**Solar surface float with a tethered ROV**

**Who and why**
- A marine robotics group inspects reservoirs, harbour walls and test tanks.
- The float stays out for days; its small underwater vehicle (ROV) dives when asked.
- The group's own workshop builds five pairs a year and repairs them.

**Float**
- At most 1.5 x 1.4 m in plan and 40 kg; lifted by one crane hook.
- Keeps computer, radio and ROV link alive through 14 hours without sun. Recovers a full day's standby use from four hours' worth of full sun.
- Bumps against concrete without harm. One leak must not sink it.

**ROV**
- Passes a 650 mm square opening; at most 18 kg, as it is carried by hand.
- Works at 20 m depth, with 1 kg of payload underneath.
- Moves and turns in all six ways, and turns on the spot without limit.
- Camera looks 60 degrees up and down; lamps for dark water.
- One-hour dives; the ROV may come ashore after each. Its electrics run on 14.8 V, to suit the group's equipment.

**Together**
- Both hold station in a current of 0.5 m/s.
- The float pays out and recovers the tether unattended: 20 m back within two minutes.
- A snagged tether must not pull the float under.
- One action on the float stops every propeller on both craft. If contact is lost, the ROV comes up by itself.

**Environment**
- Fresh and salt water, sun, rain and spray.

**Design reasoning**

**What the brief comes down to**

Standby draws 10.5 W: computer 5, radio 3, tether interface 2.5. That is 147 Wh a night and 252 Wh a day. The contactor's coil would add 3 W, so the control board lets it drop out until a drive is called for. At 0.5 m/s the ROV's 0.16 m² front drags 24 N and 25 m of 4 mm line another 15 N.

**Decisions**

1. **The solar roof sets the float's size.** A 170 W module yields 170 x 4 h x 0.7 = 476 Wh a day; a 100 W one yields 280, of which the bridle's shade could leave 187, and fails. The flexible module measures 1153 x 810 mm, so the frame is 1130 x 810. Its arches, radius 1860, shed water. The battery holds 12.8 V x 22 Ah = 282 Wh.

2. **Eight separate floats, no hull.** Four inflatable fenders of about 9.4 litres lie outboard, where they also meet the walls, and four hard floats of 2.9 litres inboard: 49 litres under some 34 kg. Without one fender 40 litres remain. Two closed hulls of the same volume would keep 25 after a leak, and sink.

3. **An aluminium frame.** About 18.4 m of 20 x 2 square tube weighs 7.1 kg in 6061. In stainless steel it would weigh 21 kg, and the extra 13.9 kg would put the deck under water, since it is awash at about 125 N more (estimate). The deck is 2 mm 5052 with windows cut out.

4. **The ROV carries its own energy.** A 4 mm tether has room for cores of about 0.2 mm². Sending 100 W at 14.8 V means 6.8 A through some 4.6 ohms: a 31 V drop. A thicker cable would add drag. So the tether carries data and the stop loop, and a 14.8 V, 15.6 Ah pack (231 Wh) lies in the ROV.

5. **One thruster, thirteen times.** Flooded brushless motors need no shaft seal. Each turns a 76 mm propeller of 65 mm pitch in a 78 mm duct.
   - ROV: 39 N over four thrusters at 45 degrees is 14 N each. 14 N x 65 mm / 2π = 0.15 N m, some 0.2 with blade drag; the motor is rated at 0.25.
   - Float: four at 45 degrees and one along the length. Some 60 N of its own and the ROV's drag (estimate) asks 16 N each with bow or stern to the current, which leaves the same motor under a tenth in hand. Across the current four would need 21 N each, past the rated torque, so the float must turn into it.

6. **Four upright thrusters outside the ROV's panels.** Two upright thrusters would control heave and roll but not pitch. Four fit outboard, inside guards, at 574 mm overall. Electronics lie in the upper tube, foam beside it, battery and ballast low, so it rights itself.

7. **A narrow, deep winch drum.** A 60 mm wide drum would need some 800 mm of lead to keep the line within 2 degrees, or a traversing guide. This one is three turns wide and fourteen layers deep. Its outer turns lie 4 mm off centre, 131 mm or more from the nip: under 1.8 degrees. It holds 42 turns x 0.616 m = 26 m, of which three turns stay on. A guard keeps loose turns between the flanges and clears the roof's cross tubes by 5 mm.

8. **A slipping clutch protects the float.** The worm gear motor stalls at 25 N m: 347 N on the bare core's 72 mm radius, against about 125 N of reserve. The clutch slips at 5.5 N m: 76 N on the core, 44 N on the full drum. Hauling the ROV at 0.33 m/s in still water takes 17 N of drag and 5 N of feed-roller brake, or 2.7 N m on the full drum; the motor is rated at 6.

9. **Slack line is pushed out.** A swimming ROV cannot be relied on to unwind a drum. A soft roller pulls outward with 5 N x 17 mm = 0.09 N m; its motor is rated at 0.12. The tether's inner end takes over three turns round a bollard in the drum. With friction of 0.25, less than a hundredth of the pull reaches its seal.

10. **Swivel on top.** A sealed slip ring lets the ROV turn endlessly. The tether's 500 N strength sizes the 5 mm top plate at 63 MPa.

11. **Clear tubes with O-ring flanges.** At 20 m the larger acrylic tube sees 0.2 MPa x 57 / 6 = 1.9 MPa at its seal seats; acrylic bears some 70. The 6 mm end cap sees about 16 MPa, and at worst six times that at its holes, which take half the metal: 96, against 240 for 6061-T6. Rubber liners keep the clamps' metal off the upper tube.

12. **Camera tilts about the dome's centre.** 20 g at 25 mm needs 0.005 N m; the servo is rated at 0.06. It travels 90 degrees each way, but the dome's ring blocks the view near the ends.

**How the pieces are made at five pairs a year**

- Frame: sawn tube, rolled arches, laser-cut sheet, TIG welded.
- Ducts, propellers, motor bases, drum, covers: printed in PA12. Sixty-five ducts a year don't carry a mould. Walls and gaps allow for powder printing.
- ROV panels, guards, hangers, winch cheeks: routed HDPE, with inside corners of 4 mm or more. Steel cross dowels take the edge bolts, as threads in HDPE creep.
- Flanges, caps, cradles: 6061, turned or milled, anodised.
- Box feet, fairlead, swivel housing: turned acetal.
- Bought: module, fenders, boxes, batteries, motor cores, speed controllers, winch and feed motors, clutch, slip rings, dome, lamps, lifting bridle.

**Leads**

- A 2 x 10 mm² lead joins the float's boxes, behind an 80 A fuse and an isolator.
- The leads of the float's corner thrusters are tied under the rails. The ROV's lamp leads run taut from clip to clip, away from the propellers.
- The battery plug's leads stand in loops, so the flange can be drawn back before unplugging.

**Order of assembly and service**

1. Build the thrusters.
2. Weld the frame; thread floats and hangers on their rods and bolt them under the deck; glue the end fenders on their bars.
3. Fit feet, boxes and chassis plates; lower the bench-built winch in before the roof.
4. Mount thrusters and leads, then roof and bridle.
5. Close the ROV's tubes. Clamp the battery tube on the bottom panel, add the sides, then the electronics tube, lamps, top plate and tether.

Each thruster is held by four screws, but its lead runs unbroken to its speed controller. The tether unplugs at the ROV.

**Check against the brief**

- Float in plan: met, about 1.48 x 1.22 m over the end fenders and the side fenders' seams.
- ROV opening: met, 574 x 540 mm with its recovery strop.
- Mass: met by estimate. The pieces add up to about 48 kg (34 and 14). To be weighed.
- One hook: met. With only two ropes taut, a lug takes 167 N upward, 15 mm from its weld: 167 x 15 / 216 = 12 MPa, and some 10 more from the ropes' slant; 5052 softened by welding yields at some 65.
- Night: met on the float, 282 x 0.8 / 10.5 = 21.5 h before converter losses. Sun: met by estimate, 476 against 252 Wh with clear cells. The bridle's links and ropes lie on some of them and could cost a third, which leaves 317 Wh; this is to be tested. With the contactor held in, a day would take 324 Wh and fail.
- One leak: enough volume, but not shown to stay upright. With a fender gone, the sides balance at only 2 x (9.4 + 5.8) = 30 litres, so one goes under until frame and boxes bear the rest. The heel has to be worked out and tested, and the floats enlarged if it capsizes.
- Bumps: fenders cover the sides. At the ends the ducts, 667 mm from the middle, would strike first, so a foam fender stands across each end, its face at 740 mm. It rides some 35 mm above the water, as its drag could use up the thrusters' spare torque. To be tested.
- 20 m depth: met by calculation; pressure test to follow. Tube flanges have no mechanical lock; in air a 0.3 bar vacuum holds the larger ones with 245 N. A leak at depth can leave 0.2 MPa inside, which ashore would throw a large one off with 1.6 kN. So each tube's vent is a relief valve that opens at 0.1 bar, which leaves 82 N. Its flow is to be tested.
- Payload: met by estimate. 1 kg makes the ROV about neutral, so five of its six 200 g weights come off to keep it buoyant.
- Six ways and endless turning: met.
- Camera: met, 60 degrees for the picture's middle. There the lens still stands ahead of the dome's ring.
- Lamps: two of 15 W face ahead. Whether they light a tilted view is to be tested; if not, their clamps must tilt.
- 14.8 V: met. One-hour dive: a full pack leaves about 190 W for thrusters, and each day's wait takes 74 off that; to be tested, and the pack enlarged if they draw more.
- Station-keeping: the ROV's motors need some 0.2 of their rated 0.25 N m; the float's, heading into the current, about 0.23, on an estimated drag. To be tested, with stronger motors if it is more, as is how long its battery lasts at it: at the drives' 60 A limit, 22 minutes. The group has yet to say how long it must hold.
- Tether: length met, 24.5 m usable. Time met in still water: 20 m at 0.3 m/s takes 67 s. Against the 0.5 m/s current the pull would exceed the clutch's 44 N, so the ROV must swim back with the line. Unattended winding is to be tested.
- Snag: missed once the drum is stripped. While line is left on it, the clutch slips at 76 N or less, against about 125 N. After that the bollard holds fast and the clutch no longer limits the pull. The line bears 500 N, so a bollard that releases it between 76 and 125 N, cores included, has to be worked out and tried. The ROV may then drift free. The deck rides only some 31 mm above the water (estimate).
- Stop: met; the button opens both craft's drive circuits.
- Lost contact: the drives drop out and about 1 kg of buoyancy lifts the ROV, if it is trimmed. To be tested.
- Rain and spray: sealed, vented boxes; to be tested.
- Fresh and salt water: not shown. Bare aluminium on stainless screws needs a corrosion trial, even with barrier paste. The ROV's 15 litres lift 0.4 kg more in salt water, so it is trimmed anew.
- Sun: not shown; ABS boxes and white acetal need UV-stable grades.

**Trade-offs I accept**

- The winch cannot lift the ROV out of the water: 14 kg is 137 N.
- The float doesn't charge the ROV. Awake, its electronics draw some 8.5 W, which would take about half its pack in a 14-hour night and flatten it in 27 hours, yet the float stays out for days. So its control board has to switch computer and camera off while it waits, and on for one minute in ten to ask the float for orders, so a call may wait nine minutes. That takes 6 W x 24 h / 10 = 14 Wh a day and the link another 60, together 74; the group must say how long it waits.
- An ROV pulling hard could strip the drum down to the bollard. At its motors' peak of 0.48 N m it pulls about 95 N level and 134 N straight down (estimates), and on the bare core the clutch slips at 76 N. So its controls have to hold the joint pull of all eight thrusters to 60 N against a current and to 30 N any other way. With 0.5 m/s behind it, 30 N, 39 N of drag and the feed roller's 5 N make 74 N, too near 76 for estimates: the 30 N has to come down before release.
- The ducts are the float's lowest parts, so ashore it stands on trestles.

**Open points**

Not yet in the model that follows:
- Holding up the design's release: a bollard that lets a snagged tether go.
- The ROV's controls: its pull limits, also due before release, and its sleep between calls.

design.py (build123d, millimetres) builds the pieces and their assembly, and ends with product, the parts list, where each made piece names the folder of its shop programs. Part 1 of 6:

FILE: design.py
"""Solar surface float with a tethered eight-thruster ROV."""

import functools
import math

from build123d import *


# Standard parts
PITCH = {2: 0.4, 2.5: 0.45, 3: 0.5, 4: 0.7, 5: 0.8, 6: 1}  # metric coarse
CLEAR = {2: 2.4, 2.2: 2.6, 2.5: 2.7, 2.9: 3.2, 3: 3.4, 3.5: 4, 4: 4.5, 4.2: 4.5, 5: 5.5, 6: 6.6}
PILOT = {2.2: 1.7, 2.9: 2.2, 3.5: 2.7, 4.2: 3.3}  # for tapping screws
CAP_HEAD = {2: (3.8, 1.5), 2.5: (4.5, 2), 3: (5.5, 2.5), 4: (7, 3), 5: (8.5, 4), 6: (10, 5)}  # ISO 4762: diameter, key
BUTTON_HEAD = {3: (5.7, 2), 4: (7.6, 2.5), 5: (9.5, 3), 6: (10.5, 4)}  # ISO 7380: diameter, key
LOCKNUT = {3: (5.5, 2.4, 4), 4: (7, 3.2, 5), 5: (8, 4.7, 6.2), 6: (10, 5.2, 7)}  # ISO 10511: across flats, hexagon, height
GLAND = {"white": (20, 25, 27, 9, 13.4), "grey": (12, 15, 21, 8, 6.4), "metal": (12, 14, 19, 6, 6.4)}  # thread, across flats, height, thread length, bore
INSERT_D, INSERT_L = 4, 5
STANDOFF_D, STANDOFF_L = 4.2, 8
CLINCH_D, CLINCH_SHANK, CLINCH_BODY, CLINCH_H = 5.4, 0.9, 7.9, 2  # M4 self-clinching nut
RIVET_NUT_D, RIVET_NUT_L, RIVET_NUT_HEAD, RIVET_NUT_HEAD_T, RIVET_NUT_THREAD = 6, 10, 6.9, 0.5, 4.5  # M4, reduced head
DOWEL_D, DOWEL_PLAY, DOWEL_IN, DOWEL_PAST = 10, 0.2, 22, 10  # cross dowels: so far from the panel's edge, and the bolt's hole so far beyond
P_CLIP_W, P_CLIP_T, P_CLIP_HOLE = 10, 1.2, 10  # band, and from the cable to the screw
PLUG_NOSE, PLUG_BACK, PLUG_RISE = 11, 14, 7  # angled data plugs: in the jack, before it, and up to the cable
RJ45, USB_A = (11.7, 6.6), (12, 4.5)
LEAD_IN, EDGE_BREAK = 1, 0.3

# Thruster: axis z, nose toward +z, mounting pad toward +x
DUCT_R, DUCT_TAIL_R, DUCT_BORE_R = 48, 46, 39
DUCT_FRONT, DUCT_BACK = 27, -17.5
PAD_X, PAD_R, PAD_CIRCLE = 50, 14.5, 19
HUB_R, HUB_WALL = 20, 2.5
HUB_BACK, HUB_FRONT, WEB_BACK, WEB_FRONT = 21, 37, 26.5, 29.5
NOSE_TIP, TAIL_FRONT, TAIL_TIP = 73, -1.5, -40
ARM_ANGLES = (45, 135, 225, 315)
ARM_TIP_R, ARM_TIP_W, ARM_TIP_BACK, ARM_SCREW_Z, ARM_SCREW_R = 43.5, 8, 15, 20, 46
NOSE_SCREW_Y, NOSE_SCREW_Z = 13, 43
LEAD_FROM, LEAD_ANGLE, LEAD_D = (9, 0, 21), 35, 6
SHAFT_D, SHAFT_PLAY = 4, 0.05
SLEEVE_D, SLEEVE_L, SLEEVE_FLANGE_D, SLEEVE_FLANGE_T, SLEEVE_PRESS = 5.5, 4, 9.5, 0.75, 0.05
STEM_D, STEM_BACK, STEM_GLUE = 10.8, 8, 0.15  # the base's bearing tube
STATOR_D, STATOR_BACK, STATOR_FRONT, STATOR_TEETH = 26, 10, 19.5, 9
ROTOR_D, ROTOR_WALL, ROTOR_BACK, ROTOR_PLATE, MAGNETS = 33.4, 1.7, 1.5, 3, 12
WASHER_T, COLLAR_D, COLLAR_L, COLLAR_EDGE, END_PLAY = 0.8, 10, 6, 0.3, 0.1
COLLAR_Z = WEB_FRONT + SLEEVE_FLANGE_T + WASHER_T
SHAFT_FLAT = 1.5
PROP_D, PROP_BACK, PROP_SCREW_R, BLADES, BLADE_Z, BLADE_PITCH = 76, -0.5, 9, 3, 8, 65
BLADE_ROWS, BLADE_EDGE = ((14, 20, 3.2), (22, 25, 2.8), (30, 29, 2.4), (38.5, 30, 2)), 0.8  # radius, chord, thickness

# Float frame: x toward the legs, z = 0 on the deck
DECK_Z = 980
TUBE, TUBE_WALL, TUBE_CORNER = 20, 2, 1
FRAME_L, FRAME_W = 1130, 810
POST_X, POST_Y = (FRAME_L - TUBE) / 2, (FRAME_W - TUBE) / 2
INNER_L, INNER_W = FRAME_L - 2 * TUBE, FRAME_W - 2 * TUBE
ARCH_R, CROWN_Z = 1860, 338  # the arches' top faces
ARCH_UNDER_R, ARCH_CENTRE_Z = ARCH_R - TUBE, CROWN_Z - ARCH_R
ARCH_END = math.degrees(math.asin(FRAME_L / 2 / ARCH_UNDER_R))
POST_SLOPE = math.degrees(math.asin(POST_X / ARCH_UNDER_R))
POST_H = ARCH_CENTRE_Z + math.sqrt(ARCH_UNDER_R**2 - POST_X**2) - 0.05
MID_POST_H = CROWN_Z - TUBE - 0.05
BRACE_FOOT_Z, SIDE_BRACE_RISE, END_BRACE_RISE = 11.5, 294, 205
SIDE_BRACE_RUN = INNER_L / 2 - TUBE / 2
CAP_T = 2
BEARER_X, PURLIN_AT = 130, 190  # cross tubes under the deck, and along the arches under the module
DECK_T, WINDOW_R = 2, 22
DECK_WINDOWS = (  # x0, x1, y0, y1
    (238, 600, -325, -28), (335, 600, 45, 325), (150, 260, 322, 370),
    (-600, -290, -325, -28), (-600, -335, 45, 325), (-112, -16, 176, 340), (16, 112, 176, 340), (148, 226, 176, 300),
    (-112, -14, -285, -125), (14, 112, -285, -125), (-262, -148, -285, -125), (148, 214, -285, -125), (-305, -218, 45, 325),
    (-112, 112, -56, -6), (-198, -148, 176, 325),
)
LUG_X, LUG_W, LUG_H, LUG_T, LUG_HOLE = 130, 18, 24, 4, 6.5  # the eyes stand outboard, so that taut ropes clear the module's edge
ANGLE, ANGLE_T, LEG_L, SHOE_L = 50, 3, 120, 23
LEG_HOLES, LEG_BOLT_Z = (17, 37), -TUBE - LEG_L / 2
CORNER_THRUSTER = (FRAME_L / 2 + 58, FRAME_W / 2 - sum(LEG_HOLES) / 2, -120)
BRACKET_W, BRACKET_T, BRACKET_WEB = 36, 10, 6
BOW_LEG_W, BOW_LEG_T, BOW_LEG_R, BOW_LEG_DROP, BOW_LEG_FOOT, BOW_THRUSTER_X = 45, 6, 9, 98, 52, 596
RIB_T, RIB_TIP = 4, 6  # behind the bow leg
BUMPER_RUN, BUMPER_RISE, BUMPER_Y = 120, 30, 340  # the end fenders' bars stand past the ducts and above the water
BUMPER_AT = (FRAME_L / 2 + BUMPER_RUN + TUBE / 2, BUMPER_RISE - TUBE / 2)
END_FENDER, END_FENDER_R = (FRAME_W, 30, 35), 12  # length, height, depth
TIE_YS, TIE_XS, ARCH_TIES, BRACE_TIE, TIE_W, TIE_T = (-318, -296, -85, -36, 52, 315), (283, 16, -235, -291, -345), (89, 212), 525, 4.8, 1.2
STERN_TIE_YS = (-230, -60, 80, 315)
POST_TIES = (170, 60)  # for the antenna's and the stop button's leads
DECK_SCREWS = ((366, 4), (358, 32))

# Roof
MODULE_L, MODULE_T = 1153, 2
CELL, CELL_PITCH, CELL_CORNER, CELL_T, CELL_ROWS, CELL_COLUMNS, FIRST_CELL = 125, 128, 10, 0.3, 8, 6, 398
ROOF_SCREWS = (-545, 30, 545)  # along the arch from its crown
ROOF_HOLE, ROOF_WASHER_D, ROOF_WASHER_T = 5.2, 12, 1
JUNCTION_AT, JUNCTION_Y = 525, -255
PLUG_FROM, PLUG_TO, PLUG_GAP, PLUG_L, PLUG_D, PLUG_SEAM = (246, -394, 266), (330, -382, 206), 19, 50, 18, 1.5
SPLICE_AT, SPLICE_L, SPLICE_D = (10, -372, 304), 36, 14
BRIDLE_AT, BRIDLE_Y, BRIDLE_TURN = -296, -50, 45
MASTER_L, MASTER_W, MASTER_BAR, COUPLER_L, COUPLER_W, COUPLER_BAR = 84, 44, 13, 44, 24, 9  # on the bars' centre lines
FERRULE_D, FERRULE_L, FERRULE_OFF, ROPE_D = 9, 18, 22, 4
THIMBLE_R, THIMBLE_TIP, THIMBLE_T, THIMBLE_FLANK, THIMBLE_PLAY = 5.5, 14, 1, 3, 0.9  # the eye's radius and point, the sheet, the groove's flanks
SHACKLE_BAR, SHACKLE_W, SHACKLE_L, SHACKLE_EYE_D, SHACKLE_EYE_T = 6, 12, 24, 13, 6.5  # bar and pin, inside width and length
ANTENNA, ANTENNA_H, ANTENNA_Z, SHELF_L = 60, 14, 282, 68  # it faces the sky from a shelf outboard of the far middle post

# Fenders
ROD_D, ROD_WALL, ROD_X, ROD_Z, ROD_PLAY = 16, 2, 440, -48, 0.5
ROD_SCREW_L, ROD_SCREW_TIP = 25, 5.5  # its tip bears on the far wall, so far over the rod's axis
CROSS_ROD_L, FENDER_ROD_L, FENDER_Y = 960, 956, 511
HANGER_L, HANGER_H, HANGER_T, HANGER_Y, HANGER_SCREW_X = 116, 67, 20, 360, 42
BLOCK_W, BLOCK_IN, BLOCK_OUT, BLOCK_BOLT_IN, BLOCK_BOLT_OUT, BLOCK_PLAY = 26, 76, 32, 52, 20, 0.2
FENDER_L, FENDER_SKIN, FENDER_SEAM = ROD_X - BLOCK_W / 2, 2, 2.5
FENDER_ROWS = ((0, 56, 13), (18, 72, 42), (48, 86, 68), (95, 95, 84), (155, 97, 89))  # from the end: half width, half height
BUOY_L, BUOY_R, BUOY_END_R, BUOY_SEAM = 270, 70, 22, 0.6
BUSH_D, BUSH_BORE, BUSH_L = 40, 16.5, (HANGER_Y - HANGER_T - BUOY_L) / 2 - ROD_PLAY

# Boxes
BOX_XS, BOX_Y = (128, -140), -205  # battery box, control box
BOX_W, BOX_L, BOX_H, BOX_WALL, BOX_CORNER = 232, 310, 98, 3, 10
RIM, RIM_H, LID_H, GASKET_T = 5, 14, 36, 1
HINGE_LUG, HINGE_Y = (8, 24, 6), 120
LID_SCREW_X, LID_SCREW_Y, LID_BOSS_R = 106, 145, 8
FOOT_D, FOOT_H, FOOT_EDGE, FOOT_X, FOOT_Y = 42, 42, 1, 88, 120
FOOT_THREAD, FOOT_SEAL = 15, 12  # a blind M6 from each end, and the bore of the O-ring under the box's floor
CHASSIS_W, CHASSIS_L, CHASSIS_T, CHASSIS_Z = 200, 268, 3, 9
CHASSIS_WINDOWS = {"battery": ((-80, -26, -72, 72), (2, 56, -72, 72)), "control": ((-62, 18, 44, 120), (-82, -42, -18, 14), (-22, 40, -42, 20))}
GREY_GLANDS = [(x, z) for x in (-84, -56) for z in (70, 46)]  # on the near wall: x, height above the box's floor
METAL_GLANDS = [(x, z) for x in (-28, 0) for z in (70, 46)]
POWER_GLAND, LOGIC_GLAND = (44, 46), (-84, 70)
CHARGE_GLANDS = ((-78, 70), (78, 70))  # on the far walls of battery box and control box
SIGNAL_GLANDS = ((46, 70), (20, 70), (-6, 70), (46, 44))  # on the control box's far wall: slip ring, stop button, encoder, feed motor
WINCH_GLAND = (-120, 64)  # on the rear wall: y, height
BOX_VENT, BOX_VENT_AT = (12, 17, 8, 8, 6), (-42, 70)  # thread, across flats, height, thread length, bore; on each box's far wall
ISOLATOR_AT, ISOLATOR_D, ISOLATOR_THREAD, ISOLATOR_DEEP = (45, 54), 50, 12, 28  # on the battery box's far wall
ISOLATOR_STUDS, ISOLATOR_STUD_L = 26, 16  # two M8, for lugs 15 wide, with a barrier between them
STATION, STATION_H, STATION_SPLIT, STATION_HOLES, STATION_Z, STATION_PLATE_T, STATION_PLATE_R = 68, 62, 30, (20, 27), 225, 3, 5  # the stop button's box
STOP, SWITCH_HOLE = (40, 39, 47), 22.3  # head, height over the wall, depth behind it
BATTERY, BATTERY_X, BATTERY_POLES, BATTERY_TERMINAL = (167, 181, 77), -12, 130, (12, 14, 14)  # plus lies toward the near wall
STRAP_W, STRAP_T, STRAP_FOOT, STRAP_LIP, STRAP_PLAY, STRAP_HOLE_Y = 30, 2, 26, 16, 0.3, 107
MIDI_AT, MIDI_HOLDER, MIDI_HOLES, MIDI_STUDS, MIDI_STUD_L = (88, 0, 90), (54, 22, 12), 64, 30, 14  # the drives' bolt-down fuse on two M5: x, y, turn
MIDI, MIDI_BODY = (41, 12, 1), (15, 12, 8)
FUSES_AT, FUSE_HOLDER, FUSE_HOLES, FUSE_POLES = ((92, -77, 90), (-55, 112, 0)), (20, 10, 12), 29, 16  # the charger's and the logic's
FUSE, FUSE_IN = (11, 3.6, 16), 9  # mini blade
CHARGER, CHARGER_AT, CHARGER_HOLES = (113, 100, 40), (-22, 80), (101, 70)
CONTACTOR_AT, CONTACTOR_HOLES = (70, 80), 52
AMMETER, AMMETER_AT, AMMETER_HOLES, AMMETER_EYE = (28, 16, 32), (66, -62), 40, 20
COMPUTER, COMPUTER_HOLES, COMPUTER_SHIFT = (85, 56), (58, 49), 10  # the single-board computer's four M2.5
BOARD, BOARD_HOLES, PCB_T = (80, 50), (72, 42), 1.6
SUPPLY_PINS, PULSE_PINS, SERVO_PINS, STOP_PINS = (-35.5, 0), (-3, 18), (20, 19), (34, 9)  # the control board's sockets
COIL_PINS, SENSOR_PINS, LINK_PINS, MODEM_PINS = (34, -2.75), (14, -19), (-2, -19), (24, 12)
LAMP_PINS, CURRENT_PINS = (-26, 20.5), (16.3, 11.8)
PULSE_PITCH, PULSES, SUPPLY_PITCH, COIL_PITCH = 2.54, 8, 3.96, 3
MODEM, MODEM_HOLES = (58, 44), (51, 37)
COMPUTER_JACK, COMPUTER_USB, MODEM_JACK = (52.5, 18, 8), (52.5, -18, 6), (28.5, 0, 8)  # the sockets' mouths, which face +x
BOX_BOARDS = {"Computer": (-62, -2, 0), "Control board": (72, 0, 90), "Tether interface": (-66, -56, 0)}  # x, y, turn
BUS, BUS_HOLES, BUS_EAR, BUS_SCREW_TOP, BUS_STUD_TOP = (62, 20, 11), 72, 5, 14, 22  # one pole each
BUS_SCREWS = (-26, -15, 15, 26)  # four M4 for lugs 8 wide, and between them an M5 stud for a lug 12 wide
BOX_BUSES = ((-56, -90), (30, -90))  # plus, minus
ESC = (32, 17, 6)
BOX_ESCS = [(-42 + 22 * k, -117) for k in range(5)]
WINCH_DRIVER, WINCH_DRIVER_AT = (32, 24, 10), (-68, -117)
TERMINAL, TERMINAL_AT = (36, 14, 12), (20, -60)
CANISTER_D, CANISTER_L, CANISTER_FRONT, CANISTER_Y = 100, 180, 225, 95
RADIO_SOCKETS, RADIO_SOCKET_L, RADIO_PLUG_IN = ((24, -16), (24, 16)), 12, 9  # in the canister's back
RADIO_PLUGS = RADIO_PLUG, COAX_PLUG = (12, 1, 20, 26, 29), (11.1, 0.907, 15, 20, 24)  # M12 A and TNC: thread, pitch, body, up to the bend, arm
CLIP_W, CLIP_T, CLIP_FOOT, CLIP_SCREW, CLIP_BARB = 30, 5, 12, 14, 6
CLIPS = (((70, CANISTER_Y), 0), ((175, CANISTER_Y), 0), ((268, 240), 90))  # place, turn; the last stands empty
BUFFER_D, BUFFER_H, BUFFER_STUD = 20, 25, 12  # ahead of the canister

# Winch, behind the boxes: axis z toward the slip ring, y up, origin in the drum's middle
WINCH_X, WINCH_Y, WINCH_Z = -98, 70, 190
TETHER_D, TETHER_TURNS, TETHER_LAYERS = 4, 3, 14  # 26 m, of which the last three turns stay on the drum
DRUM_D, DRUM_CORE_D, DRUM_WALL, DRUM_HUB_D, DRUM_HUB_END, DRUM_PLAY, DRUM_RIBS, DRUM_RIB_H = 268, 140, 3, 32, 36, 0.3, 6, 6
DRUM_W, COIL_R = TETHER_TURNS * TETHER_D + DRUM_PLAY, DRUM_CORE_D / 2 + TETHER_LAYERS * TETHER_D
AXLE_SCREW_Z, DRUM_LEAD_Z, DRUM_LEAD_HOLE = 28, 8, 8
BOLLARD_Y, BOLLARD_D, BOLLARD_H, BOLLARD_LIP, BOLLARD_TURNS, CORE_SLOT = 50, 24, 19, 2, 3, 5  # the tether's inner end is made fast on it
WRAP_R = (BOLLARD_D + TETHER_D) / 2
AXLE_D, AXLE_BORE, AXLE_L, AXLE_EDGE, AXLE_END_PLAY = 20, 12, 49, 0.5, 0.5
AXLE_PLAY = 0.2  # the bush closes when it is pressed in, and again when its HDPE cheek is cold
CLUTCH_Z, CLUTCH_D, CLUTCH_NECK_D, CLUTCH_BOSS_D, CLUTCH_FRONT, CLUTCH_SPRINGS, CLUTCH_BACK = -15, 45, 35, 22, 5, -10, -21  # from its flange's face
CLUTCH_FLANGE_D, CLUTCH_FLANGE_T, CLUTCH_CIRCLE, CLUTCH_BOLT_Z, CLUTCH_BOLT_SEAT, CLUTCH_BOLT_HOLE = 74, 3, 62, -16, 10, 4.2
AXLE_BUSH_D, AXLE_BUSH_L, AXLE_BUSH_FLANGE_D, AXLE_BUSH_FLANGE_T = 23, 10, 30, 1.5
CHEEK_T, CHEEK_FOOT, CHEEK_HEAD, CHEEK_SCREW_X = 12, 170, 36, 70
CHEEK_IN = DRUM_HUB_END + AXLE_END_PLAY + AXLE_BUSH_FLANGE_T
STAY_H, STAY_SCREWS = 50, 26
STAY_Y = STAY_H / 2 - WINCH_Z
GEAR_D, GEAR_T, GEAR_BOSS, GEAR_CIRCLE, WORM_X, WORM_Z, WORM_TOP, CAN_D, CAN_L = 78, 36, 12, 50.8, -31, -32, 34, 60, 103  # a wiper motor's three M6
GEAR_THREAD, LIMITER_D, LIMITER_PLAY, LIMITER_FLANGE_D, LIMITER_FLANGE_T = 14, 9, 0.1, 13, 1  # steel sleeves in the cheek take the screws' preload
LEAD_SLEEVE = (7.9, 6.2, 14)  # outside, bore, length
MOTOR_SHAFT_L, STUB_L, STUB_FLAT = 39, 30, 5  # the motor's shaft lies in the clutch, the slip ring's rotor in the axle
RING_D, RING_L, RING_FLANGE_D, RING_FLANGE_T, RING_CIRCLE = 24, 33, 44, 3, 35
LINE_X, FEED_Y = (DRUM_CORE_D / 2 + COIL_R) / 2, -155  # the nip, over the fairlead; the fleet angle is 1.4 to 1.8 degrees
HOOP_GAP, HOOP_T, HOOP_BACK, HOOP_FRONT, HOOP_LIP, HOOP_MOUTH = 1.5, 3, -14, 10, 7, (-57, -25)  # the guard keeps loose turns between the drum's flanges
HOOP_R, HOOP_FOOT_T, HOOP_SCREWS = DRUM_D / 2 + HOOP_GAP, 16, 16
HOOP_MOUTH_W = 16  # the tether's plug passes through it
SHEAVE_D, SHEAVE_W, SHEAVE_GROOVE, SHEAVE_RACE_D, SHEAVE_RACE_W = 24, 7, 2.5, 9, 8
ROLLER_D, ROLLER_W, ROLLER_SQUEEZE, ROLLER_HUB_D, ROLLER_HUB_L, ROLLER_SCREW_Z = 36, 12, 1, 14, 6.5, 8.5  # the soft tyre presses the line with 15 N
SHEAVE_X, ROLLER_X = LINE_X - (SHEAVE_D + TETHER_D) / 2 + SHEAVE_GROOVE, LINE_X + (ROLLER_D + TETHER_D) / 2 - ROLLER_SQUEEZE
FEED_Z, FEED_PLATE_T, FEED_MARGIN = 19, 5, 21
FEED_D, FEED_L, FEED_OFF, FEED_CIRCLE, FEED_THREAD, FEED_BOSS_D, FEED_BOSS_H = 37, 59, 7, 31, 4, 12, 6  # the usual 37 mm gear motor's M3 circle
FEED_SHAFT_D, FEED_SHAFT_L, FEED_FLAT, FEED_FLAT_L = 6, 21, 2.5, 12
FAIRLEAD = (WINCH_X + LINE_X, WINCH_Y)
FAIRLEAD_D, FAIRLEAD_H, FAIRLEAD_BORE, FAIRLEAD_BELL, FAIRLEAD_CIRCLE = 60, 24, 16, 20, 44
FAIRLEAD_NECK_D, FAIRLEAD_NECK_H, FAIRLEAD_LIP, FAIRLEAD_PILOT = 26, 8, 4, 14

# ROV: x forward, y to port, z = 0 under the side panels
ROV_AT = (959, 822, 0)
PANEL_T, ROV_W, ROV_H, ROV_L = 12, 338, 277, 457
INSIDE = ROV_W / 2 - PANEL_T
CENTRE_Z, CENTRE_X0, CENTRE_X1, CENTRE_Y0, CENTRE_SCREW_XS = 162, 36, 215, 62, (80, 185)
CENTRE_TOP = CENTRE_Z + PANEL_T
BOTTOM_Z, BOTTOM_L, BOTTOM_SCREW_X = 14, 300, 120
BOTTOM_TOP = BOTTOM_Z + PANEL_T
LEVEL_THRUSTER, UPRIGHT_THRUSTER = (140, 98, CENTRE_Z - PAD_X), (120, ROV_W / 2 + PAD_X, 200)
GUARD_Z, GUARD_L, GUARD_W, GUARD_RIM, GUARD_SCREW_XS = 208, 400, 118, 15, (-188, 0, 188)
PLATE_L, PLATE_T, PLATE_SCREW_XS = 165, 5, (-70, 70)  # the tether's 500 N stress it to 63 MPa
SWIVEL_D, SWIVEL_H, SWIVEL_TOP, SWIVEL_FLANGE_D, SWIVEL_FLANGE_T, SWIVEL_CIRCLE, SWIVEL_SCREWS = 60, 44, 62, 108, 4, 92, 6
SLIP_RING_D, SLIP_RING_H, SLIP_RING_PLAY, SLIP_STEM_D, SLIP_STEM_TOP = 40, 46, 0.2, 12, 56
SLIP_SCREW_ZS, SLIP_SCREW_L = (16, 34), 10
TETHER_PLUG_D, TETHER_PLUG_L, TETHER_PLUG_SLEEVE, TETHER_PLUG_THREAD = 15, 35, 23, 7  # its sleeve reaches down into the housing
BEAD_D, BEAD_L, BEAD_AT, STROP_D = 20, 30, (-300, 128, 104), 7
COVER_X, COVER_L, COVER_W, COVER_H, COVER_WALL, COVER_EDGE, COVER_SCREW = 58, 157, 92, 92, 2, 9, 8
COVER_Y = CENTRE_Y0 + COVER_W / 2
FOAM_W, FOAM_H, FOAM_X, COVER_BOSS_R = 87, 82, 13, 4.5
LAMP_D, LAMP_L, LAMP_X, LAMP_Z, LAMP_SCREW = 37, 68, 190, 54, 28  # the side panels stand ahead of the lamps' faces
LAMP_OFF, LAMP_FOOT, LAMP_EARS, LAMP_BOLT = 22.5, 6, 10, 48  # from the side panel
STERN_LEAD_Z = LAMP_Z + LAMP_SCREW - P_CLIP_HOLE  # the lamp leads' clips on the side panels: the lead's place, and the way to the screw
UPPER_CLIPS = ((-215, 240, -20), (-152, 269, -90), (-40, 274, -90), (40, 274, -90), (152, 269, -90), (215, 240, 200), (218, 180, 180), (172, 120, 127))
LOWER_CLIPS = ((LAMP_X, STERN_LEAD_Z, 90), (70, 19, 90), (-70, 19, 90), (-LAMP_X, STERN_LEAD_Z, 90))
BALLAST, BALLASTS = (56, 25, 17), ((120, 118), (120, -118), (120, 70), (120, -70), (-120, 118), (-120, -118))

# Pressure tubes: outside, seal bore, length, flange bore, face O-ring, bolt circle, screws
MAIN, MAIN_Z = (114, 102, 320, 82, 90, 108, 6), 207
PACK, PACK_Z = (89, 76, 240, 58, 64, 82, 4), 78
LIP, SPIGOT, SPIGOT_PLAY, SEAL_SEAT, END_CAP_T = 8, 22, 0.3, 25, 6
PRY_W, PRY_IN, PRY_H, PRY_R = 16, 4, 2.5, 5  # two notches under each lip take a plastic lever
SEAL_ZS, SEAL_CORD, SEAL_GROOVE, SEAL_DEPTH = (-7, -15), 3, 4, 2.5
FACE_CORD, FACE_GROOVE, FACE_DEPTH = 2, 3, 1.6
DOME_R, DOME_WALL, DOME_FLANGE_D, DOME_FLANGE_T, DOME_RING_T = 43, 3, 101, 4, 8
PORT_HOLE, PORT_RINGS, PACK_PORT_R = 10.2, ((32.5, 10, 18), (13.5, 4, 45)), 16  # M10 penetrators; radius, count, first angle
PENETRATOR_AF, PENETRATOR_H, PENETRATOR_THREAD, PENETRATOR_NUT_AF = 16, 18, 14, 14
CRADLE_X, CRADLE_WALL, CRADLE_EAR, CRADLE_FOOT, CRADLE_FOOT_T, CLAMP_GAP = 45, 8, 79, 100, 10, 1
CRADLE_SCREW_Y, BAND_SCREW_Y, BAND_WALL, BAND_EAR_T = 88, 73, 6, 8
LINER_T, LINER_SQUEEZE = 3, 0.4  # band and cradle close metal to metal, and only the rubber presses the acrylic
CRADLE_R = MAIN[0] / 2 + LINER_T - LINER_SQUEEZE
SADDLE_L, SADDLE_EAR, SADDLE_SCREW, SADDLE_FOOT_Y = 36, 60, (10, 54), 38
CELLS_D, CELLS_L, PAD_T, PAD_BORE = 74, 148, 20, 50
PAD_ROOM = (PACK[2] - 2 * SPIGOT - CELLS_L) / 3  # the flanges squeeze one pad ahead of the pack and two behind it
CELLS_X = PAD_ROOM / 2
LOOP_R, LOOP_X, LOOP_Z, LOOP_PITCH = 17, -101, 3, 6  # the plug's leads stand side by side in the rear flange, each in one upright loop
PACK_PLUG, PACK_PLUG_IN, PACK_PLUG_Z, PACK_POLES = (21, 10, 22), 8, -7.5, 11  # XT90

# Electronics tray, tilt servo and camera, inside the upper tube
TRAY_ROD_Y, TRAY_ROD_D, SPACER_L, SPACER_BORE = 45, 6, 36, 3.2
TRAY_L, TRAY_H, TRAY_T, TRAY_PLAY = 222, 92, 3, 0.5
BULKHEAD_D, BULKHEAD_T, TAB_Z, TAB_W = 99, 4, 32, 14
TRAY_X0 = -MAIN[2] / 2 + SPIGOT + SPACER_L + BULKHEAD_T
TRAY_X1 = TRAY_X0 + TRAY_L
TRAY_BOARDS = {"Computer": (66, 1), "Tether interface": (0, 1), "Control board": (45, -1)}  # x, side
TRAY_BUS_X, TRAY_ESC_X, TRAY_ESC_ZS = -85, -52, (30, 10, -10, -30)
RELAY, RELAY_X, RELAY_HOLES, RELAY_STUDS, TRAY_FUSE_Y = (28, 44, 12), -16, 54, 24, 39
TILT_X, SERVO_Y, MOUNT_T, MOUNT_FOOT, MOUNT_SCREW_Z = 172, 1, 7, 7, 14
SERVO, SERVO_AXIS, SERVO_UP, SERVO_EARS, SERVO_HOLES, SERVO_EAR_T = (22.8, 12.2, 22.7), 6.1, 6.8, 32.3, 27.8, 2.5
SERVO_MID = SERVO_AXIS - SERVO[0] / 2
SPLINE_D, SPLINE_FOOT, SPLINE_TOP, HORN_D, HORN_L, HORN_W, HORN_T, HORN_PLAY = 4.8, 10.8, 13.8, 7, 17, 4, 2.6, 0.25
YOKE_WEB, YOKE_T, YOKE_BOSS, CAMERA, CAMERA_HOLES = 14.5, 2.5, 3, 32, 26

UP = (Align.CENTER, Align.CENTER, Align.MIN)
DOWN = (Align.CENTER, Align.CENTER, Align.MAX)
BOTH = (1, -1)
QUARTERS = ((1, -1), (1, 1), (-1, -1), (-1, 1))


def aim(at, z, x=None):
    """A place whose z axis points along z."""
    return Location(Plane(origin=at, z_dir=z, x_dir=x))


def polar(radius, angle):
    return radius * math.cos(math.radians(angle)), radius * math.sin(math.radians(angle))


def corners(width, length, centre=(0, 0)):
    return [(centre[0] + sx * width / 2, centre[1] + sy * length / 2) for sx, sy in QUARTERS]


def ear_holes(apart, x, y, turn=0):
    """The two screws of a unit that stands there."""
    return [(x + dx, y + dy) for s in BOTH for dx, dy in [polar(s * apart / 2, turn)]]


def outline(*points, on=Plane.XY):
    """A polygon; a third number rounds that corner."""
    with BuildSketch(on) as shape:
        Polygon(*[p[:2] for p in points], align=None)
        for x, y, *radius in points:
            if radius:
                fillet(shape.vertices().sort_by_distance((x, y, 0))[0], radius[0])
    return shape.sketch


def symmetric(*half, on=Plane.XY):
    """The outline of which the right half is given."""
    return outline(*half, *[(-p[0], *p[1:]) for p in reversed(half)], on=on)


def profile(*points):
    """Half a section about z, as (radius, z)."""
    return outline(*points, on=Plane.XZ)


def ogive(radius, base, tip):
    """Half the section of a pointed cone with arched flanks."""
    with BuildSketch(Plane.XZ) as shape:
        with BuildLine():
            TangentArc((radius, base), (0, tip), tangent=(0, tip - base))
            Polyline((0, tip), (0, base), (radius, base))
        make_face()
    return shape.sketch


def tapped(d, depth):
    """A blind tapped hole below z = 0: the thread, three pitches of core hole, the drill's point."""
    core, floor = (d - PITCH[d]) / 2, -depth - 3 * PITCH[d]
    with BuildPart() as hole:
        revolve(profile((0, 0), (d / 2, 0), (d / 2, -depth), (core, -depth), (core, floor), (0, floor - 0.6 * core)), Axis.Z)
    return hole.part


def dowel_seat(d):
    """A bolt's hole in a panel's edge, below z = 0, and the cross dowel's hole along x."""
    r, floor = (d + 1) / 2, -DOWEL_IN - DOWEL_PAST
    with BuildPart() as seat:
        revolve(profile((0, 0), (r, 0), (r, floor), (0, floor - 0.6 * r)), Axis.Z)
        with Locations(aim((0, 0, -DOWEL_IN), (1, 0, 0))):
            Cylinder((DOWEL_D + DOWEL_PLAY) / 2, 2 * HANGER_T)
    return seat.part


def hexagon(flats, z):
    with BuildSketch(Plane.XY.offset(z)) as shape:
        RegularPolygon(flats / 2, 6, major_radius=False)
    return shape.sketch


def roof(along, y=0, lift=0):
    """A place on the arches' top face, so far along it from the crown."""
    return Pos(0, y, ARCH_CENTRE_Z) * Rot(0, math.degrees(along / ARCH_R), 0) * Pos(0, 0, ARCH_R + lift)


# ---------------------------------------------------------------- standard parts


def shank(d, length):
    return profile((0, 0), (d / 2, 0), (d / 2, 0.1 * d - length), (0.4 * d, -length), (0, -length))


@functools.cache
def make_cap_screw(d, length):
    head, key = CAP_HEAD[d]
    with BuildPart() as screw:
        revolve(shank(d, length), Axis.Z)
        Cylinder(head / 2, d, align=UP)
        extrude(hexagon(key, d), -0.55 * d, mode=Mode.SUBTRACT)
    return screw.part


@functools.cache
def make_button_screw(d, length):
    head, key = BUTTON_HEAD[d]
    with BuildPart() as screw:
        revolve(shank(d, length), Axis.Z)
        revolve(profile((0, 0), (head / 2, 0), (head / 2, 0.1 * d), (0.4 * head, 0.35 * d), (0.21 * head, 0.55 * d), (0, 0.55 * d)), Axis.Z)
        extrude(hexagon(key, 0.55 * d), -0.35 * d, mode=Mode.SUBTRACT)
    return screw.part


@functools.cache
def make_tapping_screw(d, length):
    with BuildPart() as screw:
        revolve(profile((0, -length), (0.1 * d, -length), (d / 2, 0.8 * d - length), (d / 2, 0), (0.95 * d, 0), (0.95 * d, 0.48 * d), (0.62 * d, 0.83 * d),
            (0, 0.83 * d)), Axis.Z)
        with Locations((0, 0, 0.83 * d)):
            Box(d, 0.2 * d, 0.45 * d, align=DOWN, mode=Mode.SUBTRACT)
            Box(0.2 * d, d, 0.45 * d, align=DOWN, mode=Mode.SUBTRACT)
    return screw.part


@functools.cache
def make_set_screw(d, length):
    with BuildPart() as screw:
        revolve(shank(d, length), Axis.Z)
        extrude(hexagon(d / 2, 0), -0.5 * d, mode=Mode.SUBTRACT)
    return screw.part


@functools.cache
def make_locknut(d):
    flats, body, height = LOCKNUT[d]
    with BuildPart() as nut:
        extrude(hexagon(flats, 0), body)
        Cylinder(0.46 * flats, height, align=UP)
        Hole(d / 2)
    return nut.part


@functools.cache
def make_thin_nut(d, flats, height):
    with BuildPart() as nut:
        extrude(hexagon(flats, 0), height)
        Hole(d / 2)
    return nut.part


@functools.cache
def make_ring(outside, bore, height, align=UP):
    """Washers, inserts, standoffs and spacers."""
    with BuildPart() as ring:
        Cylinder(outside / 2, height, align=align)
        Hole(bore / 2)
    return ring.part


@functools.cache
def make_stud(d, length):
    with BuildPart() as stud:
        Cylinder(d / 2, length, align=DOWN)
    return stud.part


@functools.cache
def make_o_ring(bore, cord):
    with BuildPart() as ring:
        Torus((bore + cord) / 2, cord / 2)
    return ring.part


@functools.cache
def make_gland(kind):
    d, flats, height, thread, bore = GLAND[kind]
    with BuildPart() as gland:
        revolve(profile((0, -thread), (d / 2, -thread), (d / 2, 0), (0.46 * flats, 0), (0.46 * flats, height, 0.2 * flats), (0, height)), Axis.Z)
        extrude(hexagon(flats, 0), 0.22 * height)
        extrude(hexagon(flats, 0.35 * height), 0.35 * height)
        Hole(bore / 2)
    return gland.part


@functools.cache
def make_cross_dowel(d, length):
    with BuildPart() as dowel:
        Cylinder(DOWEL_D / 2, length, align=DOWN)
        chamfer(dowel.edges().filter_by(GeomType.CIRCLE), 0.5)
        with Locations(aim((0, 0, -length / 2), (1, 0, 0))):
            Hole(d / 2)
        Box(DOWEL_D, 1.5, 1.5, align=DOWN, mode=Mode.SUBTRACT)  # the slot lies along the thread
    return dowel.part


@functools.cache
def make_p_clip():
    """The cable runs along y."""
    r = TETHER_D / 2 + P_CLIP_T
    with BuildPart() as clip:
        with BuildSketch(Plane.XZ):
            Rectangle(P_CLIP_HOLE + P_CLIP_W / 2, 2 * P_CLIP_T, align=Align.MIN)
            with Locations((0, r)):
                Circle(r)
                Circle(TETHER_D / 2, mode=Mode.SUBTRACT)
        extrude(amount=P_CLIP_W / 2, both=True)
        with Locations((P_CLIP_HOLE, 0)):
            Hole(CLEAR[4.2] / 2)
    return clip.part


@functools.cache
def make_buffer():
    with BuildPart() as buffer:
        revolve(profile((0, 0), (BUFFER_D / 2, 0), (BUFFER_D / 2, BUFFER_H, 2), (0, BUFFER_H)), Axis.Z)
        revolve(shank(6, BUFFER_STUD), Axis.Z)
    return buffer.part


@functools.cache
def make_data_plug(nose):
    """Its origin is in the jack's mouth; the cable leaves upward."""
    with BuildPart() as plug:
        Box(PLUG_BACK, nose[0] + 3, nose[1] + 3, align=(Align.MIN, Align.CENTER, Align.CENTER))
        fillet(plug.edges().filter_by(Axis.X), 1.5)
        Box(PLUG_NOSE, nose[0] + 0.04, nose[1] + 0.04, align=(Align.MAX, Align.CENTER, Align.CENTER))
        with Locations((PLUG_BACK / 2, 0)):
            Cylinder(3.5, PLUG_RISE, align=UP)
    return plug.part


@functools.cache
def make_clinch_nut():
    with BuildPart() as nut:
        Cylinder(CLINCH_BODY / 2, CLINCH_H, align=UP)
        Cylinder(CLINCH_D / 2, CLINCH_SHANK, align=DOWN)
        Hole(2)  # M4
    return nut.part


@functools.cache
def make_rivet_nut():
    with BuildPart() as nut:
        Cylinder(RIVET_NUT_HEAD / 2, RIVET_NUT_HEAD_T, align=UP)
        Cylinder(RIVET_NUT_D / 2, RIVET_NUT_L, align=DOWN)
        CounterBoreHole(2, 2.35, RIVET_NUT_L - RIVET_NUT_THREAD)  # M4 under the neck
    return nut.part


@functools.cache
def make_cable_tie():
    half = TUBE / 2
    inside = symmetric((half, half, TUBE_CORNER), (half, -half - LEAD_D - 1, 3))
    with BuildPart() as tie:
        with BuildSketch():
            offset(inside, TIE_T)
            with Locations((half + TIE_T + 1.5, -half)):
                Rectangle(4, 6)  # the ratchet head
            add(inside, mode=Mode.SUBTRACT)
        extrude(amount=TIE_W / 2, both=True)
    return tie.part


# ---------------------------------------------------------------- thruster

PAD_HOLES = [polar(PAD_CIRCLE / 2, a) for a in (0, 90, 180, 270)]
SLANTED_PAD_HOLES = [polar(PAD_CIRCLE / 2, a) for a in (45, 135, 225, 315)]
LEAD_WAY = (math.sin(math.radians(LEAD_ANGLE)), 0, math.cos(math.radians(LEAD_ANGLE)))
ON_PAD = [aim((PAD_X, y, z), (1, 0, 0)) for y, z in PAD_HOLES]
ON_ARMS = [aim((*polar(ARM_SCREW_R, a), ARM_SCREW_Z), (*polar(1, a), 0)) for a in ARM_ANGLES]
SET_SCREW_Z = COLLAR_Z + COLLAR_L / 2


@functools.cache
def make_duct():
    """The nozzle, with its mounting pad and the tail cone on four struts."""
    with BuildPart() as duct:
        revolve(profile((DUCT_R, DUCT_FRONT, 2), (DUCT_R - 4, DUCT_FRONT, 1.5), (DUCT_BORE_R, ARM_TIP_BACK, 14), (DUCT_BORE_R, -8, 20),
            (DUCT_TAIL_R - 2.5, DUCT_BACK, 1),
                        (DUCT_TAIL_R, DUCT_BACK, 1), (DUCT_TAIL_R, 6, 12), (DUCT_R, 12, 12)), Axis.Z)
        with BuildSketch(Plane.YZ.offset(PAD_X)):
            Circle(PAD_R)
        extrude(amount=DUCT_TAIL_R - 3 - PAD_X)
        for angle in ARM_ANGLES:
            strut = Plane.XZ.rotated((0, 0, angle))
            extrude(outline((HUB_R - 5, -5), (DUCT_BORE_R + 1, -5), (DUCT_BORE_R + 3.5, -13), (HUB_R - 5, -16), on=strut), 1.2, both=True)
        revolve(ogive(HUB_R, TAIL_FRONT, TAIL_TIP), Axis.Z)
        revolve(ogive(HUB_R - HUB_WALL, TAIL_FRONT, TAIL_TIP + 5), Axis.Z, mode=Mode.SUBTRACT)
        with Locations((0, 0, ARM_TIP_BACK)), PolarLocations(ARM_TIP_R - 4.9, len(ARM_ANGLES), ARM_ANGLES[0]):
            Box(10, ARM_TIP_W + 0.4, DUCT_FRONT, align=UP, mode=Mode.SUBTRACT)  # pockets for the arms
        with Locations(*ON_ARMS):
            Cylinder(2.4, 4, align=UP, mode=Mode.SUBTRACT)
            Cylinder(CLEAR[2.2] / 2, 4, align=DOWN, mode=Mode.SUBTRACT)
        with Locations(*ON_PAD):
            Cylinder(INSERT_D / 2, INSERT_L + 2, align=DOWN, mode=Mode.SUBTRACT)
    return duct.part


@functools.cache
def make_base():
    """The motor's carrier: hub, four swept arms and the bearing tube."""
    inner = HUB_R - HUB_WALL
    with BuildPart() as base:
        revolve(profile((SLEEVE_D / 2, STEM_BACK), (STEM_D / 2 - 0.4, STEM_BACK), (STEM_D / 2, STEM_BACK + 0.4), (STEM_D / 2, STATOR_FRONT),
            (STEM_D / 2 + 1, STATOR_FRONT),
                        (STEM_D / 2 + 1, WEB_BACK), (inner, WEB_BACK), (inner, HUB_BACK), (HUB_R, HUB_BACK), (HUB_R, HUB_FRONT), (inner, HUB_FRONT),
                        (inner, WEB_FRONT),
                        (SLEEVE_D / 2, WEB_FRONT)), Axis.Z)
        for angle in ARM_ANGLES:
            arm = Plane.YZ.rotated((0, 0, angle))
            for radius, middle, chord in ((HUB_R - 1.5, 28.5, 14), (DUCT_BORE_R + 1, ARM_SCREW_Z, 8.5)):
                with BuildSketch(arm.offset(radius)):
                    with Locations((0, middle)):
                        SlotOverall(chord, 4.6, rotation=90)
            loft()
        with Locations((0, 0, ARM_TIP_BACK)), PolarLocations(ARM_TIP_R - 2, len(ARM_ANGLES), ARM_ANGLES[0]):
            Box(4, ARM_TIP_W, 10, align=UP)
        with Locations(*ON_ARMS):
            Cylinder(PILOT[2.2] / 2, 10.5, align=DOWN, mode=Mode.SUBTRACT)
        with Locations(*[(0, s * NOSE_SCREW_Y, HUB_FRONT) for s in BOTH]):
            Cylinder(4, HUB_FRONT - WEB_FRONT, align=DOWN)
            Cylinder(PILOT[2.9] / 2, 9, align=DOWN, mode=Mode.SUBTRACT)
        with Locations(aim(LEAD_FROM, LEAD_WAY) * Pos(0, 0, 3)):
            Cylinder(LEAD_D / 2 + 0.4, 30, align=UP, mode=Mode.SUBTRACT)
        with Locations((-HUB_R, 0, HUB_FRONT)):
            Box(8, 4, 5, align=DOWN, mode=Mode.SUBTRACT)  # the key reaches the collar here
    return base.part


@functools.cache
def make_nose_cone():
    with BuildPart() as cone:
        revolve(ogive(HUB_R, HUB_FRONT, NOSE_TIP), Axis.Z)
        revolve(profile((0, HUB_FRONT), (8, HUB_FRONT), (8, HUB_FRONT + 18, 6), (0, HUB_FRONT + 18)), Axis.Z, mode=Mode.SUBTRACT)
        with Locations(*[(0, s * NOSE_SCREW_Y, NOSE_SCREW_Z) for s in BOTH]):
            CounterBoreHole(CLEAR[2.9] / 2, 3.1, 0.01)
        with Locations(aim(LEAD_FROM, LEAD_WAY)):
            Cylinder(LEAD_D / 2 + 0.4, 40, align=UP, mode=Mode.SUBTRACT)
    return cone.part


def blade_section(chord, thickness):
    """A cambered foil: flat face, arched back, thin edges."""
    low = -thickness / 2
    with BuildSketch() as foil:
        with BuildLine():
            Polyline((-chord / 2, low + BLADE_EDGE), (-chord / 2, low), (chord / 2, low), (chord / 2, low + BLADE_EDGE))
            ThreePointArc((chord / 2, low + BLADE_EDGE), (0, -low), (-chord / 2, low + BLADE_EDGE))
        make_face()
    return foil.sketch


@functools.cache
def make_propeller(hand):
    """Three blades of constant pitch on a cup that slides over the rotor; hand is 1 or -1."""
    with BuildPart() as blade:
        for radius, chord, thickness in BLADE_ROWS:
            with BuildSketch(Plane.YZ.offset(radius)):
                with Locations((0, BLADE_Z)):
                    add(blade_section(chord, thickness), rotation=hand * math.degrees(math.atan(BLADE_PITCH / (2 * math.pi * max(radius, HUB_R)))))
        loft()
        Cylinder(PROP_D / 2, 60, mode=Mode.INTERSECT)
    with BuildPart() as propeller:
        with Locations((0, 0, PROP_BACK)):
            Cylinder(HUB_R, HUB_BACK - 1 - PROP_BACK, align=UP)
        with PolarLocations(0, BLADES):
            add(blade.part)
        revolve(profile((0, ROTOR_BACK), (ROTOR_D / 2 + 0.2, ROTOR_BACK), (ROTOR_D / 2 + 0.2, HUB_BACK - 1.6), (ROTOR_D / 2 + 1.8, HUB_BACK), (0, HUB_BACK)),
            Axis.Z, mode=Mode.SUBTRACT)
        with PolarLocations(PROP_SCREW_R, 2):
            Hole(CLEAR[3] / 2)
    return propeller.part


@functools.cache
def make_stator():
    """Nine wound teeth under an epoxy dip."""
    stack = STATOR_FRONT - STATOR_BACK
    with BuildPart() as stator:
        with BuildSketch(Plane.XY.offset(STATOR_BACK)):
            Circle(STATOR_D / 2)
            Circle(STATOR_D / 2 - 1, mode=Mode.SUBTRACT)
            with PolarLocations(STATOR_D / 2, STATOR_TEETH, 180 / STATOR_TEETH):
                Rectangle(4, 1.6, mode=Mode.SUBTRACT)
            Circle(STEM_D / 2 + 2)
            with PolarLocations(9.6, STATOR_TEETH):
                Rectangle(5.4, 2.4)
            Circle(STEM_D / 2 + STEM_GLUE, mode=Mode.SUBTRACT)
        extrude(amount=stack)
        with Locations((0, 0, STATOR_BACK + stack / 2)), PolarLocations(9.6, STATOR_TEETH):
            Box(3.6, 4.8, stack + 3)  # the coils
    return stator.part

@functools.cache
def make_rotor():
    """Magnets in a cup of coated mild steel, which carries their flux, on a stainless shaft."""
    floor, r, shaft = ROTOR_BACK + ROTOR_PLATE, ROTOR_D / 2, (SHAFT_D - SHAFT_PLAY) / 2
    shoulder, end = STEM_BACK - SLEEVE_FLANGE_T - END_PLAY, COLLAR_Z + COLLAR_L + 0.5
    with BuildPart() as rotor:
        revolve(profile((0, ROTOR_BACK), (r, ROTOR_BACK), (r, STATOR_FRONT), (r - ROTOR_WALL, STATOR_FRONT), (r - ROTOR_WALL, floor), (4, floor), (4, shoulder),
            (shaft, shoulder),
                        (shaft, end - 0.4), (shaft - 0.4, end), (0, end)), Axis.Z)
        with Locations((0, 0, STATOR_FRONT)), PolarLocations(STATOR_D / 2 + 1.6, MAGNETS):
            Box(2.4, 5.6, STATOR_FRONT - STATOR_BACK, align=DOWN)
        with Locations((-SHAFT_FLAT - 1, 0, SET_SCREW_Z)):
            Box(2, SHAFT_D, 4, mode=Mode.SUBTRACT)  # the flat for the set screw
        with PolarLocations(PROP_SCREW_R, 2):
            Hole(1.5, floor)
    return rotor.part


@functools.cache
def make_sleeve():
    with BuildPart() as sleeve:
        Cylinder(SLEEVE_FLANGE_D / 2, SLEEVE_FLANGE_T, align=UP)
        Cylinder((SLEEVE_D + SLEEVE_PRESS) / 2, SLEEVE_L, align=DOWN)
        Hole(SHAFT_D / 2)
    return sleeve.part


@functools.cache
def make_collar():
    with BuildPart() as collar:
        Cylinder(COLLAR_D / 2, COLLAR_L, align=UP)
        chamfer(collar.edges().filter_by(GeomType.CIRCLE), COLLAR_EDGE)
        Hole(SHAFT_D / 2)
        with Locations(aim((0, 0, COLLAR_L / 2), (-1, 0, 0))):
            Cylinder(1.5, COLLAR_D, align=UP, mode=Mode.SUBTRACT)  # M3
    return collar.part


# ---------------------------------------------------------------- float: frame

SIDE_BRACE_ANGLE = math.degrees(math.atan2(SIDE_BRACE_RISE, SIDE_BRACE_RUN))
END_BRACE_ANGLE = math.degrees(math.atan2(END_BRACE_RISE, INNER_W))
BUMPER_ANGLE = math.degrees(math.atan2(BUMPER_RISE, BUMPER_RUN))
SAW_LIST = {  # length on the centre line, mitre at the start, mitre at the end
    "Side rail": (FRAME_L - TUBE, -45, 45),
    "End rail": (FRAME_W - TUBE, -45, 45),
    "Cross tube": (INNER_W, 0, 0),
    "Corner post": (POST_H, 0, -POST_SLOPE),
    "Mid post": (MID_POST_H, 0, 0),
    "Side brace": (math.hypot(SIDE_BRACE_RUN, SIDE_BRACE_RISE), SIDE_BRACE_ANGLE, SIDE_BRACE_ANGLE),
    "End brace": (math.hypot(INNER_W, END_BRACE_RISE), END_BRACE_ANGLE, END_BRACE_ANGLE),
    "Bumper arm": (math.hypot(BUMPER_RUN, BUMPER_RISE), BUMPER_ANGLE, BUMPER_ANGLE),
}
DECK_BOLTS = [p for x in BOX_XS for p in corners(2 * FOOT_X, 2 * FOOT_Y, (x, BOX_Y))]
HANGERS = [(sx * ROD_X, y) for sx in BOTH for y in (0, -HANGER_Y, HANGER_Y)]
HANGER_SCREWS = [(x + s * HANGER_SCREW_X, y) for x, y in HANGERS for s in BOTH]
CLIP_SCREWS = [(x + dx, y + dy) for (x, y), turn in CLIPS for dx, dy in (polar(CLIP_SCREW, turn + 90), polar(CLIP_SCREW, turn - 90))]
BUFFER_AT = (CANISTER_FRONT + BUFFER_D / 2, CANISTER_Y)
WINCH_FEET = corners(2 * CHEEK_SCREW_X, 2 * CHEEK_IN + CHEEK_T, (WINCH_X, WINCH_Y))
FAIRLEAD_HOLES = [polar(FAIRLEAD_CIRCLE / 2, a) for a in (0, 120, 240)]
FAIRLEAD_SCREWS = [(FAIRLEAD[0] + x, FAIRLEAD[1] + y) for x, y in FAIRLEAD_HOLES]


def tube_section(plane):
    with BuildSketch(plane) as section:
        RectangleRounded(TUBE, TUBE, TUBE_CORNER)
        Rectangle(TUBE - 2 * TUBE_WALL, TUBE - 2 * TUBE_WALL, mode=Mode.SUBTRACT)
    return section.sketch


@functools.cache
def make_frame_tube(name):
    """A length of square tube along x, mitred about z."""
    length, *mitres = SAW_LIST[name]
    start, end = (TUBE * math.tan(math.radians(m)) for m in mitres)
    with BuildPart() as tube:
        extrude(tube_section(Plane.YZ.offset(-TUBE)), length + 2 * TUBE)
        extrude(outline((-start, -TUBE), (length - end, -TUBE), (length + end, TUBE), (start, TUBE)), TUBE, both=True, mode=Mode.INTERSECT)
    return tube.part


@functools.cache
def make_arch():
    start = Plane(Pos(0, 0, ARCH_CENTRE_Z) * Rot(0, -ARCH_END, 0) * Pos(0, 0, ARCH_R - TUBE / 2) * Plane.YZ.location)
    with BuildPart() as arch:
        revolve(tube_section(start), Axis((0, 0, ARCH_CENTRE_Z), (0, 1, 0)), 2 * ARCH_END)
        with Locations(*[roof(along) for along in ROOF_SCREWS]):
            Hole(RIVET_NUT_D / 2, TUBE / 4)
    return arch.part


@functools.cache
def make_arch_cap():
    with BuildPart() as cap:
        with BuildSketch():
            RectangleRounded(TUBE, TUBE, TUBE_CORNER)
        extrude(amount=CAP_T)
    return cap.part


@functools.cache
def make_lug():
    with BuildPart() as lug:
        extrude(symmetric((LUG_W / 2, 0), (LUG_W / 2, LUG_H, LUG_W / 2 - 1)), LUG_T)
        with Locations((0, LUG_H - LUG_W / 2)):
            Hole(LUG_HOLE / 2)
    return lug.part


@functools.cache
def make_deck():
    """Its cut edges are broken on both faces, as hands and leads pass through its windows."""
    with BuildPart() as deck:
        with BuildSketch():
            Rectangle(INNER_L, INNER_W)  # the rails are clamped against it for welding, and it sets them square
            for x0, x1, y0, y1 in DECK_WINDOWS:
                with Locations(((x0 + x1) / 2, (y0 + y1) / 2)):
                    RectangleRounded(x1 - x0, y1 - y0, WINDOW_R, mode=Mode.SUBTRACT)
            with Locations(*[(x, -INNER_W / 2) for x in TIE_XS]):
                RectangleRounded(10, 8, 2, mode=Mode.SUBTRACT)  # cable ties pass here
            with Locations(*DECK_BOLTS, *HANGER_SCREWS, *DECK_SCREWS, BUFFER_AT):
                Circle(CLEAR[6] / 2, mode=Mode.SUBTRACT)
            with Locations(*WINCH_FEET):
                Circle(CLEAR[5] / 2, mode=Mode.SUBTRACT)
            with Locations(*CLIP_SCREWS, *FAIRLEAD_SCREWS):
                Circle(CLEAR[4.2] / 2, mode=Mode.SUBTRACT)
            with Locations(FAIRLEAD):
                Circle(FAIRLEAD_NECK_D / 2 + 0.2, mode=Mode.SUBTRACT)
        extrude(amount=DECK_T)
    return deck.part


def angle_section():
    return outline((0, 0), (ANGLE, 0), (ANGLE, ANGLE_T), (ANGLE_T, ANGLE_T), (ANGLE_T, ANGLE), (0, ANGLE))


@functools.cache
def make_corner_leg():
    with BuildPart() as leg:
        extrude(angle_section(), LEG_L / 2, both=True)
        with Locations(*[aim((0, y, 0), (1, 0, 0)) for y in LEG_HOLES]):
            Hole(CLEAR[5] / 2, 2 * ANGLE_T)
    return leg.part


@functools.cache
def make_corner_shoe():
    with BuildPart() as shoe:
        extrude(angle_section(), SHOE_L / 2, both=True)
    return shoe.part


@functools.cache
def make_bow_leg():
    """Its origin is on the end rail's outer top edge."""
    t, low = BOW_LEG_T, -BOW_LEG_DROP
    with BuildPart() as leg:
        extrude(outline((0, 0), (0, low, BOW_LEG_R + t), (BOW_LEG_FOOT, low), (BOW_LEG_FOOT, low + t), (t, low + t, BOW_LEG_R), (t, 0), on=Plane.XZ),
            BOW_LEG_W / 2, both=True)
        with Locations((BOW_THRUSTER_X - FRAME_L / 2, 0, low)), Locations(*PAD_HOLES):
            Hole(CLEAR[3] / 2, 2 * t)
    return leg.part


@functools.cache
def make_bow_rib():
    """It stands under the end rail and backs the bow leg down to its bend."""
    low = TUBE + BOW_LEG_R + BOW_LEG_T - BOW_LEG_DROP
    with BuildPart() as rib:
        extrude(outline((0, 0), (-TUBE, 0), (-TUBE, -TUBE, 20), (-RIB_TIP, low, 3), (0, low)), RIB_T, dir=(0, 0, 1))
    return rib.part


@functools.cache
def make_thruster_bracket():
    """Its origin is on the leg's face, between the two bolts."""
    reach, under = CORNER_THRUSTER[0] - FRAME_L / 2, CORNER_THRUSTER[2] + PAD_X - LEG_BOLT_Z
    with BuildPart() as bracket:
        extrude(outline((0, -10), (BRACKET_T, -10, 2), (BRACKET_T, under, 4), (reach, under), (reach, under + BRACKET_T), (0, under + BRACKET_T), on=Plane.XZ),
            BRACKET_W / 2, both=True)
        with Locations((reach, 0, under)):
            Cylinder(BRACKET_W / 2, BRACKET_T, align=UP)
        with Locations((reach, 0, under + BRACKET_T)), Locations(*SLANTED_PAD_HOLES):
            CounterBoreHole(CLEAR[3] / 2, 3.3, BRACKET_T - BRACKET_WEB)
        with Locations(*[aim((0, s * (LEG_HOLES[1] - LEG_HOLES[0]) / 2, 0), (1, 0, 0)) for s in BOTH]):
            Hole(CLEAR[5] / 2, BRACKET_T + 1)
    return bracket.part


# ---------------------------------------------------------------- float: fenders

HANGER_BOLTS = [((s * HANGER_SCREW_X, 0, HANGER_T / 2), (0, 1, 0)) for s in BOTH]  # mouth, outward
HANGER_ROD_Y = ROD_Z + DECK_T


@functools.cache
def make_hanger():
    with BuildPart() as hanger:
        extrude(symmetric((HANGER_L / 2, 0), (HANGER_L / 2, -40, 10), (24, -HANGER_H, 10)), HANGER_T, dir=(0, 0, 1))
        with Locations((0, HANGER_ROD_Y)):
            Hole((ROD_D + ROD_PLAY) / 2)
        chamfer([e for e in hanger.edges() if e.is_closed], LEAD_IN)
        with Locations(*[aim(at, way, (0, 0, 1)) for at, way in HANGER_BOLTS]):
            add(dowel_seat(6), mode=Mode.SUBTRACT)
        with Locations(aim((0, HANGER_ROD_Y, HANGER_T / 2), (0, -1, 0))):
            Cylinder(3, HANGER_H, align=UP, mode=Mode.SUBTRACT)  # M6 for the set screw
    return hanger.part


@functools.cache
def make_rod(length, bolt_y=0):
    """Round tube along y; a cross rod is drilled at both ends for its bolts, and underneath for its set screw."""
    with BuildPart() as rod:
        with BuildSketch(Plane.XZ):
            Circle(ROD_D / 2)
            Circle(ROD_D / 2 - ROD_WALL, mode=Mode.SUBTRACT)
        extrude(amount=length / 2, both=True)
        chamfer(rod.edges().filter_by(GeomType.CIRCLE).group_by(SortBy.RADIUS)[-1], LEAD_IN)
        if bolt_y:
            with Locations((0, bolt_y), (0, -bolt_y)):
                Hole(CLEAR[5] / 2)
            Cylinder(CLEAR[6] / 2, ROD_D, align=DOWN, mode=Mode.SUBTRACT)
    return rod.part


@functools.cache
def make_float_bush():
    with BuildPart() as bush:
        Cylinder(BUSH_D / 2, BUSH_L, align=UP)
        Hole(BUSH_BORE / 2)
        chamfer(bush.edges().filter_by(GeomType.CIRCLE).group_by(SortBy.RADIUS)[0], LEAD_IN)
    return bush.part


@functools.cache
def make_rod_plug():
    bore = ROD_D / 2 - ROD_WALL
    with BuildPart() as plug:
        revolve(profile((0, -11), (bore - 1, -11), (bore + 0.04, -9), (bore + 0.04, 0), (ROD_D / 2, 0), (ROD_D / 2, 3, 1.5), (0, 3)), Axis.Z)
    return plug.part
